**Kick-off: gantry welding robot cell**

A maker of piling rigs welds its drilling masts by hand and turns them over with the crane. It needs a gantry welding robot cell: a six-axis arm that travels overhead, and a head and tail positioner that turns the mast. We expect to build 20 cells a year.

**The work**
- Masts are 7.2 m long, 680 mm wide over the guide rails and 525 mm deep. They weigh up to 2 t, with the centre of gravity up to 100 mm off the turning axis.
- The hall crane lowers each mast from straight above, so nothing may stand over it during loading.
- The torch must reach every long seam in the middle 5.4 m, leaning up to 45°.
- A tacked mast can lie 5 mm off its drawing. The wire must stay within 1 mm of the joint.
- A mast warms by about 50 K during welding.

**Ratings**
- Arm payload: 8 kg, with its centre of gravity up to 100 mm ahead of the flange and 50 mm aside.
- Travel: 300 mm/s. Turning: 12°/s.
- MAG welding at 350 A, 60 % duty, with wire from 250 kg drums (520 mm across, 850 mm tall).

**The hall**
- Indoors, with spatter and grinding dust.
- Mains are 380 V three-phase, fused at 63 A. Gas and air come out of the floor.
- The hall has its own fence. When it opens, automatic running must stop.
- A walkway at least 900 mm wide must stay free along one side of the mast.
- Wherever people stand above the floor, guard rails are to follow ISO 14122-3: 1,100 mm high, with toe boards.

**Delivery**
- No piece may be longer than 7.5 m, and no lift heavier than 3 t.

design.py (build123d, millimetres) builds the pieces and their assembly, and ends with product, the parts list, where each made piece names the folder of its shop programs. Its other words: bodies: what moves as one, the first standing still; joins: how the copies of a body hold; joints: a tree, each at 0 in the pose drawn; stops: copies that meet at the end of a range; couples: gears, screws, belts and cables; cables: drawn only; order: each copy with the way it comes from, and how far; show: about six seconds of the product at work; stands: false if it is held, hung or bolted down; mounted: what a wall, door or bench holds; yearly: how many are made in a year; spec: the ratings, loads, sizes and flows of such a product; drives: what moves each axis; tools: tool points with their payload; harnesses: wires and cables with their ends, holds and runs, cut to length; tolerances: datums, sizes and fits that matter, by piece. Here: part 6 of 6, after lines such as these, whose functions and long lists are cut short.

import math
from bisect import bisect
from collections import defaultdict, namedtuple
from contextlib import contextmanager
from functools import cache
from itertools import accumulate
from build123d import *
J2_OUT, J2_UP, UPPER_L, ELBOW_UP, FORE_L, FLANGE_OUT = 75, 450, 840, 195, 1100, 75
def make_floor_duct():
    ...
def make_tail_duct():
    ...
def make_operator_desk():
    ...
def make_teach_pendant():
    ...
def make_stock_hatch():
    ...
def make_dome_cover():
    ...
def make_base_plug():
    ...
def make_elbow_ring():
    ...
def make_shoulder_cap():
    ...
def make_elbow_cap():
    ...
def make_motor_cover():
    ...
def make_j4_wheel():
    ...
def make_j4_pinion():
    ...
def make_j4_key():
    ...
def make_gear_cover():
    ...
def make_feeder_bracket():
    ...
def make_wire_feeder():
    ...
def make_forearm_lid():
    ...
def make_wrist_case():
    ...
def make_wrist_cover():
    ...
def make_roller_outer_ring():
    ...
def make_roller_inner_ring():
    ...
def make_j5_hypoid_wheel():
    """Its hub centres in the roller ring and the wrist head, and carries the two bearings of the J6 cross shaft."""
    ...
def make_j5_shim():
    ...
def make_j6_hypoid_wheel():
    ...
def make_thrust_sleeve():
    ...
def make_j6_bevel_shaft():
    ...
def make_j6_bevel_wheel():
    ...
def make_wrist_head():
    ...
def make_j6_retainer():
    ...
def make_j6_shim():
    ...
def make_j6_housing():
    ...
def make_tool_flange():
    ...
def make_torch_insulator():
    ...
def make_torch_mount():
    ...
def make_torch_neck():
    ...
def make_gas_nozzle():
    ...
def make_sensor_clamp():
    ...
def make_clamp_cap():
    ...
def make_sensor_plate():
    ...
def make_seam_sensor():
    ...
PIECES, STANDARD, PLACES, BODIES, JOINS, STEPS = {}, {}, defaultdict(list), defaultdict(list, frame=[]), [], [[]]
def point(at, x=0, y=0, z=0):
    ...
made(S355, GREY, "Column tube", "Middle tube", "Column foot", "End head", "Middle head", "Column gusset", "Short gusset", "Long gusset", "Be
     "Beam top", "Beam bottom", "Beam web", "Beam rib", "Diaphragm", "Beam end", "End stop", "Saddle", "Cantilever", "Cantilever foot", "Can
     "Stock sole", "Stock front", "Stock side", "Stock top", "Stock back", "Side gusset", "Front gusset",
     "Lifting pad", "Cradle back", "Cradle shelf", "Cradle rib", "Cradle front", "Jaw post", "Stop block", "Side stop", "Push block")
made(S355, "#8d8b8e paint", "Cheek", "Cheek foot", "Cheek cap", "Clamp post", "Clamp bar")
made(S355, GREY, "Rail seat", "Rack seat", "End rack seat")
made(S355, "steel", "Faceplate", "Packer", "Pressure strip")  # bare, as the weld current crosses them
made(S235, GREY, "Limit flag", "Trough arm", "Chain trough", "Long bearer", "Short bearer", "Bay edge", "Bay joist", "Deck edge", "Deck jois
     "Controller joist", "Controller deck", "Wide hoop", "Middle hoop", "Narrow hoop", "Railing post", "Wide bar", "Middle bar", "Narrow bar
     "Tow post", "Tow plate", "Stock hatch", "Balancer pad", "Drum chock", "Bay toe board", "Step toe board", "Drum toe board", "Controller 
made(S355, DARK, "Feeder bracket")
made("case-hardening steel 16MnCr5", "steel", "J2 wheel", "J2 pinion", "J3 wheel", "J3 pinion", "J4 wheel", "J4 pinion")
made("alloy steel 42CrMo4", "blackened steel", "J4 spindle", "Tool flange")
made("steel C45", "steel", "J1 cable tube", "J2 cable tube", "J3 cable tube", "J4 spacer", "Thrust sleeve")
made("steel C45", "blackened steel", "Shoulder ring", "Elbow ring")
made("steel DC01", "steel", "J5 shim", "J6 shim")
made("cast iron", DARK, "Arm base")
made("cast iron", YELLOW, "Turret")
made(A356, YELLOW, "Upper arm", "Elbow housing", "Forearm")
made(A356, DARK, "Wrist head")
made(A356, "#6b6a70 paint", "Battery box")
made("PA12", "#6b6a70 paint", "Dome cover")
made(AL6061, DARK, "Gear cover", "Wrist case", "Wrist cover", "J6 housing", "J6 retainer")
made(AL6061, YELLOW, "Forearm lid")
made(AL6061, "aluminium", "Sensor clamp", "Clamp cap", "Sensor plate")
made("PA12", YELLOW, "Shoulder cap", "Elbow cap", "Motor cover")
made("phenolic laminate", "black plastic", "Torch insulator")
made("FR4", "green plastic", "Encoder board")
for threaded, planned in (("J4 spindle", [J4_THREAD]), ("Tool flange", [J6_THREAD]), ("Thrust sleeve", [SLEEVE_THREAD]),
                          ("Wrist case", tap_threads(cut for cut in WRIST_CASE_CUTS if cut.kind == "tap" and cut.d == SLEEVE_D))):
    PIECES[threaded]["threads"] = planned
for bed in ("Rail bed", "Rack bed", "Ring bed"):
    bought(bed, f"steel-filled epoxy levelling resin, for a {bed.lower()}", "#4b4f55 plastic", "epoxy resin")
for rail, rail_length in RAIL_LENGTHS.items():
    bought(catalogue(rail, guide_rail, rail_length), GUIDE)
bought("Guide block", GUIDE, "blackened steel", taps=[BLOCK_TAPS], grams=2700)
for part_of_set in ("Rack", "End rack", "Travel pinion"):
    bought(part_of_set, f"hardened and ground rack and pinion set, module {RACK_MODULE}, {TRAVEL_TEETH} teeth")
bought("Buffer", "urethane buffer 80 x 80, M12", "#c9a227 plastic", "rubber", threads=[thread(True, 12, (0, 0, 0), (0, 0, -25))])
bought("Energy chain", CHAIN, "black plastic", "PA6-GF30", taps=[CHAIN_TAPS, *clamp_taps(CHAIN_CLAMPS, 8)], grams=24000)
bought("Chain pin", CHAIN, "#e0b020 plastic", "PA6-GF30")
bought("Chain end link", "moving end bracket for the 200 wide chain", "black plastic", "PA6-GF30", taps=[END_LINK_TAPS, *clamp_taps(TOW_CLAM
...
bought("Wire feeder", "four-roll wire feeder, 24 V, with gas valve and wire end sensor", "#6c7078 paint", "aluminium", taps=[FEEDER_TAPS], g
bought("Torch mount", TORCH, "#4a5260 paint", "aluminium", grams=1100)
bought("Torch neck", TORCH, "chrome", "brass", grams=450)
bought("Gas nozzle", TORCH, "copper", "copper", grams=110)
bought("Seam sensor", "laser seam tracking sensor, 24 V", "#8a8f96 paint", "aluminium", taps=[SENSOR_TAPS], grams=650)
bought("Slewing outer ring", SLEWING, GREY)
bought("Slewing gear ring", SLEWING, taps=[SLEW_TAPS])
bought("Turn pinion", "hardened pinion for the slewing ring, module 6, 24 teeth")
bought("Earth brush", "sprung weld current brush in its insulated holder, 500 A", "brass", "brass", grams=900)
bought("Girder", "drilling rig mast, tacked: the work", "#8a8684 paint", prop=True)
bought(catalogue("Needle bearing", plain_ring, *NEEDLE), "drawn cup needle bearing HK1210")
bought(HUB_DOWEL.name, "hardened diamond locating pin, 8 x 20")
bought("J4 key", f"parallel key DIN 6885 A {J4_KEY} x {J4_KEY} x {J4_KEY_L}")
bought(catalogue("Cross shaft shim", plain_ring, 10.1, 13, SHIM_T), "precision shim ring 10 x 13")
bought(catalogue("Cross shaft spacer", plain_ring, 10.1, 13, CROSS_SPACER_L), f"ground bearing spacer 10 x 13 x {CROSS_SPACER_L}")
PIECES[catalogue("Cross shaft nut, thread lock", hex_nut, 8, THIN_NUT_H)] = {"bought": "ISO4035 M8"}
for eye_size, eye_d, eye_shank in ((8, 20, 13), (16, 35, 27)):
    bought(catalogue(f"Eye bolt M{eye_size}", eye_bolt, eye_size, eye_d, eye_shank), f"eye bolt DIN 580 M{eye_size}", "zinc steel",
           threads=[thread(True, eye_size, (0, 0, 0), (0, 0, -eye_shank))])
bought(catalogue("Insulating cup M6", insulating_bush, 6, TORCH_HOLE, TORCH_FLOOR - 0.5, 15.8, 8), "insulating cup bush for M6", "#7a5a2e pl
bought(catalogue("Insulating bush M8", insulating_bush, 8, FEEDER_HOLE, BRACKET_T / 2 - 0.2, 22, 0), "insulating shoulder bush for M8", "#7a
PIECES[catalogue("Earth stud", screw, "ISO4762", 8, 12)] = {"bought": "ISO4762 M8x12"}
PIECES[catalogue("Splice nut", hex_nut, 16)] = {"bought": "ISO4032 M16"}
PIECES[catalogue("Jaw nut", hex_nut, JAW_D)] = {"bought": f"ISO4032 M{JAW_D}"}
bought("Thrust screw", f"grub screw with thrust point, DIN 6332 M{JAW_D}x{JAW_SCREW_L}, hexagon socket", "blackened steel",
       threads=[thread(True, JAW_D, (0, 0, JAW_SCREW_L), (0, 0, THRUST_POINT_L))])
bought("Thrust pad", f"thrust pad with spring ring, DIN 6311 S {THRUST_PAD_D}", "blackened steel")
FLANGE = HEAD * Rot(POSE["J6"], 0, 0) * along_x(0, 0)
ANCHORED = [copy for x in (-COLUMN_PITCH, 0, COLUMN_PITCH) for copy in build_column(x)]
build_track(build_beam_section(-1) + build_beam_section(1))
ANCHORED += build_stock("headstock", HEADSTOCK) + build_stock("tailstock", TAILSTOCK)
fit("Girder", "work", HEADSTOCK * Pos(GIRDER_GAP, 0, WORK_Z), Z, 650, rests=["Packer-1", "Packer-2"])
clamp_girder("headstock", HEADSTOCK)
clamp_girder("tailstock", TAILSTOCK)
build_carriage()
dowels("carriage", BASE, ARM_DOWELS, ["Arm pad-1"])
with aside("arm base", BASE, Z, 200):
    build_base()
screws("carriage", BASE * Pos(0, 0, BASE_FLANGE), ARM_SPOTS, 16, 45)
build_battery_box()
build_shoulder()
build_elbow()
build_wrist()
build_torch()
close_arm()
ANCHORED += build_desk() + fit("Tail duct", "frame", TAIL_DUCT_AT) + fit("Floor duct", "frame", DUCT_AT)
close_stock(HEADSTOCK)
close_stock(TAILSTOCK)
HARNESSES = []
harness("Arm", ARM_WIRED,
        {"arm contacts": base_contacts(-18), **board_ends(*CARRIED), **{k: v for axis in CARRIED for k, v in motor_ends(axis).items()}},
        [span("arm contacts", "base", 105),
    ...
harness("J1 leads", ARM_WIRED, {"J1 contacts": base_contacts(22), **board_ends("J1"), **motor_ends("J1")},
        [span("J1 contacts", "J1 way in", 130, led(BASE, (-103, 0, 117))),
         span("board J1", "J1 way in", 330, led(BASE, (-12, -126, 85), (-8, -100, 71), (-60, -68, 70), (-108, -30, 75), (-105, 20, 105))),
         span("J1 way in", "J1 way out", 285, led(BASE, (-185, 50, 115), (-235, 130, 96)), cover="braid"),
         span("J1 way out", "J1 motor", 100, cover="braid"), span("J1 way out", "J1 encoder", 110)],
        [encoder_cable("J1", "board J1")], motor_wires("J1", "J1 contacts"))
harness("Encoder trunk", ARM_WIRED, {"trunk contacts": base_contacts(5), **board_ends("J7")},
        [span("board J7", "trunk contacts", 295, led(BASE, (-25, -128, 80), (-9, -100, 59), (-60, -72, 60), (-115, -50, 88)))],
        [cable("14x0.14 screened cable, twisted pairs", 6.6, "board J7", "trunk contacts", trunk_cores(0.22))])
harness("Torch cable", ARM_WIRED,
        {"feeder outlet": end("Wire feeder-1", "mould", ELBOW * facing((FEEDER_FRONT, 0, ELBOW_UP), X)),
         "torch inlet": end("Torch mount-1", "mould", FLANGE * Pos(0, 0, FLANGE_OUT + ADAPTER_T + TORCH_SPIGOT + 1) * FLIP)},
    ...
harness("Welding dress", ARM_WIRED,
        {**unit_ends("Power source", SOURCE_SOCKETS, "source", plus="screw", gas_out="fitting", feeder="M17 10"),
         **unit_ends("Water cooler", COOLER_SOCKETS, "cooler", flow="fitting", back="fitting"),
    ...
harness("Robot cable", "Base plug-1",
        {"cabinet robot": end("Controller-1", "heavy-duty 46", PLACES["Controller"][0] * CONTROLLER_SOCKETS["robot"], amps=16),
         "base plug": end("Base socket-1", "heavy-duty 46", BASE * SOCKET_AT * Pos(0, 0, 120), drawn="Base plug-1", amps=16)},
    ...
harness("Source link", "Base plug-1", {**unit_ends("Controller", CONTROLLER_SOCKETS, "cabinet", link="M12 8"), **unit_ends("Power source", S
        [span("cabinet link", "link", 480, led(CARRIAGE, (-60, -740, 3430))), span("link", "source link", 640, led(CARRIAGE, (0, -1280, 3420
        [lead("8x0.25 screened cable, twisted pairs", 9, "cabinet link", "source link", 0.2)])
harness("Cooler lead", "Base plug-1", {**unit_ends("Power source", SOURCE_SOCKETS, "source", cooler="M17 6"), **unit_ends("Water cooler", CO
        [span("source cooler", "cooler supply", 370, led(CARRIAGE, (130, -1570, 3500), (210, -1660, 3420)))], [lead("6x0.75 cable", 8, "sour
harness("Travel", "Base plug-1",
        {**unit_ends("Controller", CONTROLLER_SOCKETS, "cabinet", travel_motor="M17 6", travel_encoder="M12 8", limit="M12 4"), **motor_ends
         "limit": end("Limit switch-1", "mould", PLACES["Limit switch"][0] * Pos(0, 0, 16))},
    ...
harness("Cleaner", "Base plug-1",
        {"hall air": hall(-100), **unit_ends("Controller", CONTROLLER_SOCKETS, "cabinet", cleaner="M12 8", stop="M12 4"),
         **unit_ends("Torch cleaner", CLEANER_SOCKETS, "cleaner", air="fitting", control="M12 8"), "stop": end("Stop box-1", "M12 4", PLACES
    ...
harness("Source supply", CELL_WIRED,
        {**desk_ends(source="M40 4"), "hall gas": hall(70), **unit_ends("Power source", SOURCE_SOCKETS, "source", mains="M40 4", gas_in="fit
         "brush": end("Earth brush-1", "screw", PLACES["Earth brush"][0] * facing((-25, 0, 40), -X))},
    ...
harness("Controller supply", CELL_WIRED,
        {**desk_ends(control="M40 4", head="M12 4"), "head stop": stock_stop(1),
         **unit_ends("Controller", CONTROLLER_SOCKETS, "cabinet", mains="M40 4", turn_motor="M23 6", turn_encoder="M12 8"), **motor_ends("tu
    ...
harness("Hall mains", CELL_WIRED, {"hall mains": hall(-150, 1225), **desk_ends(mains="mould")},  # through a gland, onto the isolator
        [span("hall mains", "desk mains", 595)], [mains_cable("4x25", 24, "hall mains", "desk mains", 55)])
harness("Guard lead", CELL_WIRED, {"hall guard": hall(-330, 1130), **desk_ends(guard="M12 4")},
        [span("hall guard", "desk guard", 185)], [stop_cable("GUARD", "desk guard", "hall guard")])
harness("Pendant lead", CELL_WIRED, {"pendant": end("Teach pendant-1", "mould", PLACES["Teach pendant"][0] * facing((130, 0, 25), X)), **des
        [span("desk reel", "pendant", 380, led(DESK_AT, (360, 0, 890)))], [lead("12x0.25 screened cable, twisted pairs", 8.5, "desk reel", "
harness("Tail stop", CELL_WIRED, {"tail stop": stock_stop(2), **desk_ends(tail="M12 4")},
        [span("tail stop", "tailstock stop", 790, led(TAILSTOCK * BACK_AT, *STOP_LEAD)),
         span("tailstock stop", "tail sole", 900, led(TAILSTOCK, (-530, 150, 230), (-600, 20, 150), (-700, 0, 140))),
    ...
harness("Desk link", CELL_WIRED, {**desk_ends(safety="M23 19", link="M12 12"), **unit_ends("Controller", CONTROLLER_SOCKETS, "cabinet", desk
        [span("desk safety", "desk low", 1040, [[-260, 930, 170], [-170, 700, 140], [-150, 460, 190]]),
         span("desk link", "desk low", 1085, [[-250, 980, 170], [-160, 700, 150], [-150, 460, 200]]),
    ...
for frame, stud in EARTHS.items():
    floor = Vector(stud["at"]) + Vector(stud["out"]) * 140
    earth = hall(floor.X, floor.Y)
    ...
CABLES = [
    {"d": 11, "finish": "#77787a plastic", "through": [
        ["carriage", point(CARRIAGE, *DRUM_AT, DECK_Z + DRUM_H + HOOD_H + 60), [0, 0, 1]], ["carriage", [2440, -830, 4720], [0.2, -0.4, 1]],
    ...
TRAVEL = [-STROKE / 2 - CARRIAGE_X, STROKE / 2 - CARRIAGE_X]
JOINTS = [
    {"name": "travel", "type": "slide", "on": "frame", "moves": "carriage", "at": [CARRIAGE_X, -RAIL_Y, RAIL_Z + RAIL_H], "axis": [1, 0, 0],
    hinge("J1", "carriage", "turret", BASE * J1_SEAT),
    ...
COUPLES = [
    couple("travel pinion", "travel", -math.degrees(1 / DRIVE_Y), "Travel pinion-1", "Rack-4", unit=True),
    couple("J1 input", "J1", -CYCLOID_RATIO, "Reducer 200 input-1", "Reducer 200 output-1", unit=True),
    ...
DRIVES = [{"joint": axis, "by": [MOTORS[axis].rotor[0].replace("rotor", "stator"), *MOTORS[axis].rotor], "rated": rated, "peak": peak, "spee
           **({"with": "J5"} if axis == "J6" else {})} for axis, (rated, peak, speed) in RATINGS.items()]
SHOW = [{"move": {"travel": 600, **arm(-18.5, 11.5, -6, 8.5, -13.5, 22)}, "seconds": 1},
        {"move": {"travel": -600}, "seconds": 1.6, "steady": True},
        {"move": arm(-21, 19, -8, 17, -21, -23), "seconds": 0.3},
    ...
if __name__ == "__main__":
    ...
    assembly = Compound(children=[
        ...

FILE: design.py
        *[at * make_j4_key() for at in PLACES["J4 key"]],  # J4 key
        *[at * make_j4_wheel() for at in PLACES["J4 wheel"]],  # J4 wheel
        *[at * STANDARD["Lock nut"]() for at in PLACES["Lock nut"]],  # Lock nut
        *[at * STANDARD["Dowel 5x16"]() for at in PLACES["Dowel 5x16"]],  # Dowel 5x16
        *[at * make_gear_cover() for at in PLACES["Gear cover"]],  # Gear cover
        *[at * STANDARD["Cap screw M5x16, thread lock"]() for at in PLACES["Cap screw M5x16, thread lock"]],  # Cap screw M5x16, thread lock
        *[at * STANDARD["J4 gearhead case"]() for at in PLACES["J4 gearhead case"]],  # J4 gearhead case
        *[at * STANDARD["J4 gearhead output"]() for at in PLACES["J4 gearhead output"]],  # J4 gearhead output
        *[at * STANDARD["J4 gearhead input"]() for at in PLACES["J4 gearhead input"]],  # J4 gearhead input
        *[at * make_j4_pinion() for at in PLACES["J4 pinion"]],  # J4 pinion
        *[at * STANDARD["Servo 400 W stator"]() for at in PLACES["Servo 400 W stator"]],  # Servo 400 W stator
        *[at * STANDARD["Servo 400 W rotor"]() for at in PLACES["Servo 400 W rotor"]],  # Servo 400 W rotor
        *[at * STANDARD["Servo 400 W brake"]() for at in PLACES["Servo 400 W brake"]],  # Servo 400 W brake
        *[at * STANDARD["Servo 400 W encoder"]() for at in PLACES["Servo 400 W encoder"]],  # Servo 400 W encoder
        *[at * STANDARD["Set screw M4x16, thread lock"]() for at in PLACES["Set screw M4x16, thread lock"]],  # Set screw M4x16, thread lock
        *[at * make_elbow_ring() for at in PLACES["Elbow ring"]],  # Elbow ring
        *[at * STANDARD["Cap screw M10x35, thread lock"]() for at in PLACES["Cap screw M10x35, thread lock"]],  # Cap screw M10x35, thread lock
        *[at * make_wrist_case() for at in PLACES["Wrist case"]],  # Wrist case
        *[at * make_roller_outer_ring() for at in PLACES["Roller outer ring"]],  # Roller outer ring
        *[at * make_roller_inner_ring() for at in PLACES["Roller inner ring"]],  # Roller inner ring
        *[at * STANDARD["Cap screw M4x16, thread lock"]() for at in PLACES["Cap screw M4x16, thread lock"]],  # Cap screw M4x16, thread lock
        *[at * make_wrist_head() for at in PLACES["Wrist head"]],  # Wrist head
        *[at * STANDARD["Lip seal 45x52"]() for at in PLACES["Lip seal 45x52"]],  # Lip seal 45x52
        *[at * make_tool_flange() for at in PLACES["Tool flange"]],  # Tool flange
        *[at * make_j6_retainer() for at in PLACES["J6 retainer"]],  # J6 retainer
        *[at * STANDARD["Lip seal 55x65"]() for at in PLACES["Lip seal 55x65"]],  # Lip seal 55x65
        *[at * STANDARD["Bearing RB5013 outer ring"]() for at in PLACES["Bearing RB5013 outer ring"]],  # Bearing RB5013 outer ring
        *[at * STANDARD["Bearing RB5013 inner ring"]() for at in PLACES["Bearing RB5013 inner ring"]],  # Bearing RB5013 inner ring
        *[at * STANDARD["J6 lock nut"]() for at in PLACES["J6 lock nut"]],  # J6 lock nut
        *[at * make_j6_housing() for at in PLACES["J6 housing"]],  # J6 housing
        *[at * make_j6_bevel_wheel() for at in PLACES["J6 bevel wheel"]],  # J6 bevel wheel
        *[at * make_j6_shim() for at in PLACES["J6 shim"]],  # J6 shim
        *[at * STANDARD["Cap screw M4x30, thread lock"]() for at in PLACES["Cap screw M4x30, thread lock"]],  # Cap screw M4x30, thread lock
        *[at * make_j5_hypoid_wheel() for at in PLACES["J5 hypoid wheel"]],  # J5 hypoid wheel
        *[at * STANDARD["Bearing 6900 outer ring"]() for at in PLACES["Bearing 6900 outer ring"]],  # Bearing 6900 outer ring
        *[at * STANDARD["Bearing 6900 inner ring"]() for at in PLACES["Bearing 6900 inner ring"]],  # Bearing 6900 inner ring
        *[at * make_j6_bevel_shaft() for at in PLACES["J6 bevel shaft"]],  # J6 bevel shaft
        *[at * make_j5_shim() for at in PLACES["J5 shim"]],  # J5 shim
        *[at * STANDARD["Cap screw M4x25, thread lock"]() for at in PLACES["Cap screw M4x25, thread lock"]],  # Cap screw M4x25, thread lock
        *[at * STANDARD["Cross shaft shim"]() for at in PLACES["Cross shaft shim"]],  # Cross shaft shim
        *[at * STANDARD["Cross shaft spacer"]() for at in PLACES["Cross shaft spacer"]],  # Cross shaft spacer
        *[at * STANDARD["Cross shaft nut, thread lock"]() for at in PLACES["Cross shaft nut, thread lock"]],  # Cross shaft nut, thread lock
        *[at * make_j6_hypoid_wheel() for at in PLACES["J6 hypoid wheel"]],  # J6 hypoid wheel
        *[at * STANDARD["Needle bearing"]() for at in PLACES["Needle bearing"]],  # Needle bearing

        *[at * STANDARD["J5 hypoid pinion"]() for at in PLACES["J5 hypoid pinion"]],  # J5 hypoid pinion
        *[at * STANDARD["Bearing 7001 outer ring"]() for at in PLACES["Bearing 7001 outer ring"]],  # Bearing 7001 outer ring
        *[at * STANDARD["Bearing 7001 inner ring"]() for at in PLACES["Bearing 7001 inner ring"]],  # Bearing 7001 inner ring
        *[at * make_thrust_sleeve() for at in PLACES["Thrust sleeve"]],  # Thrust sleeve
        *[at * STANDARD["Servo 150 W stator"]() for at in PLACES["Servo 150 W stator"]],  # Servo 150 W stator
        *[at * STANDARD["Servo 150 W rotor"]() for at in PLACES["Servo 150 W rotor"]],  # Servo 150 W rotor
        *[at * STANDARD["Servo 150 W brake"]() for at in PLACES["Servo 150 W brake"]],  # Servo 150 W brake
        *[at * STANDARD["Servo 150 W encoder"]() for at in PLACES["Servo 150 W encoder"]],  # Servo 150 W encoder
        *[at * STANDARD["J6 hypoid pinion"]() for at in PLACES["J6 hypoid pinion"]],  # J6 hypoid pinion
        *[at * make_wrist_cover() for at in PLACES["Wrist cover"]],  # Wrist cover
        *[at * STANDARD["Cap screw M5x25, thread lock"]() for at in PLACES["Cap screw M5x25, thread lock"]],  # Cap screw M5x25, thread lock
        *[at * make_feeder_bracket() for at in PLACES["Feeder bracket"]],  # Feeder bracket
        *[at * STANDARD["Insulating bush M8"]() for at in PLACES["Insulating bush M8"]],  # Insulating bush M8
        *[at * make_wire_feeder() for at in PLACES["Wire feeder"]],  # Wire feeder
        *[at * STANDARD["Washer M8"]() for at in PLACES["Washer M8"]],  # Washer M8
        *[at * STANDARD["Flange pin"]() for at in PLACES["Flange pin"]],  # Flange pin
        *[at * make_torch_insulator() for at in PLACES["Torch insulator"]],  # Torch insulator
        *[at * make_torch_mount() for at in PLACES["Torch mount"]],  # Torch mount
        *[at * make_torch_neck() for at in PLACES["Torch neck"]],  # Torch neck
        *[at * make_gas_nozzle() for at in PLACES["Gas nozzle"]],  # Gas nozzle
        *[at * STANDARD["Insulating cup M6"]() for at in PLACES["Insulating cup M6"]],  # Insulating cup M6
        *[at * STANDARD["Washer M6"]() for at in PLACES["Washer M6"]],  # Washer M6
        *[at * make_sensor_clamp() for at in PLACES["Sensor clamp"]],  # Sensor clamp
        *[at * make_clamp_cap() for at in PLACES["Clamp cap"]],  # Clamp cap
        *[at * make_sensor_plate() for at in PLACES["Sensor plate"]],  # Sensor plate
        *[at * make_seam_sensor() for at in PLACES["Seam sensor"]],  # Seam sensor
        *[at * make_base_plug() for at in PLACES["Base plug"]],  # Base plug
        *[at * make_dome_cover() for at in PLACES["Dome cover"]],  # Dome cover
        *[at * STANDARD["Limiter sleeve M6"]() for at in PLACES["Limiter sleeve M6"]],  # Limiter sleeve M6
        *[at * make_shoulder_cap() for at in PLACES["Shoulder cap"]],  # Shoulder cap
        *[at * STANDARD["Limiter sleeve M4"]() for at in PLACES["Limiter sleeve M4"]],  # Limiter sleeve M4
        *[at * make_elbow_cap() for at in PLACES["Elbow cap"]],  # Elbow cap
        *[at * make_motor_cover() for at in PLACES["Motor cover"]],  # Motor cover
        *[at * make_forearm_lid() for at in PLACES["Forearm lid"]],  # Forearm lid
        *[at * STANDARD["Cap screw M4x10, thread lock"]() for at in PLACES["Cap screw M4x10, thread lock"]],  # Cap screw M4x10, thread lock
        *[at * make_operator_desk() for at in PLACES["Operator desk"]],  # Operator desk
        *[at * STANDARD["Desk stop button"]() for at in PLACES["Desk stop button"]],  # Desk stop button
        *[at * STANDARD["Anchor bolt 6"]() for at in PLACES["Anchor bolt 6"]],  # Anchor bolt 6
        *[at * make_teach_pendant() for at in PLACES["Teach pendant"]],  # Teach pendant
        *[at * make_tail_duct() for at in PLACES["Tail duct"]],  # Tail duct
        *[at * make_floor_duct() for at in PLACES["Floor duct"]],  # Floor duct
        *[at * make_stock_hatch() for at in PLACES["Stock hatch"]],  # Stock hatch
        *[at * STANDARD["Cap screw M8x12, thread lock"]() for at in PLACES["Cap screw M8x12, thread lock"]],  # Cap screw M8x12, thread lock
    ])

product = {
    "name": "Gantry welding robot cell",
    "yearly": 20,
    "pieces": PIECES,
    "bodies": BODIES,
    "joins": JOINS,
    "joints": JOINTS,
    "stops": [{"joint": "travel", "at": end, "between": ["Saddle-1", f"Buffer-{k + 1}"]} for k, end in enumerate(TRAVEL)],
    "couples": COUPLES,
    "drives": DRIVES,
    "tools": [{"on": "Tool flange-1", "at": point(FLANGE, 0, 0, FLANGE_OUT), "payload_kg": 8}],
    "cables": CABLES,
    "harnesses": HARNESSES,
    "order": STEPS[0],
    "show": SHOW,
    "stands": False,
    "mounted": ANCHORED,
    "tolerances": {"together": [["Saddle", "Cantilever foot"], ["Arm pad", "Arm base"], ["Faceplate", "Cradle back"], ["Beam seat", "End head"], ["Beam seat", "Middle head"],
                                ["Elbow housing", "Gear cover"], ["Forearm", "Wrist case"]]},
    "spec": {"grams": 9_700_000, "volts": 380},
}
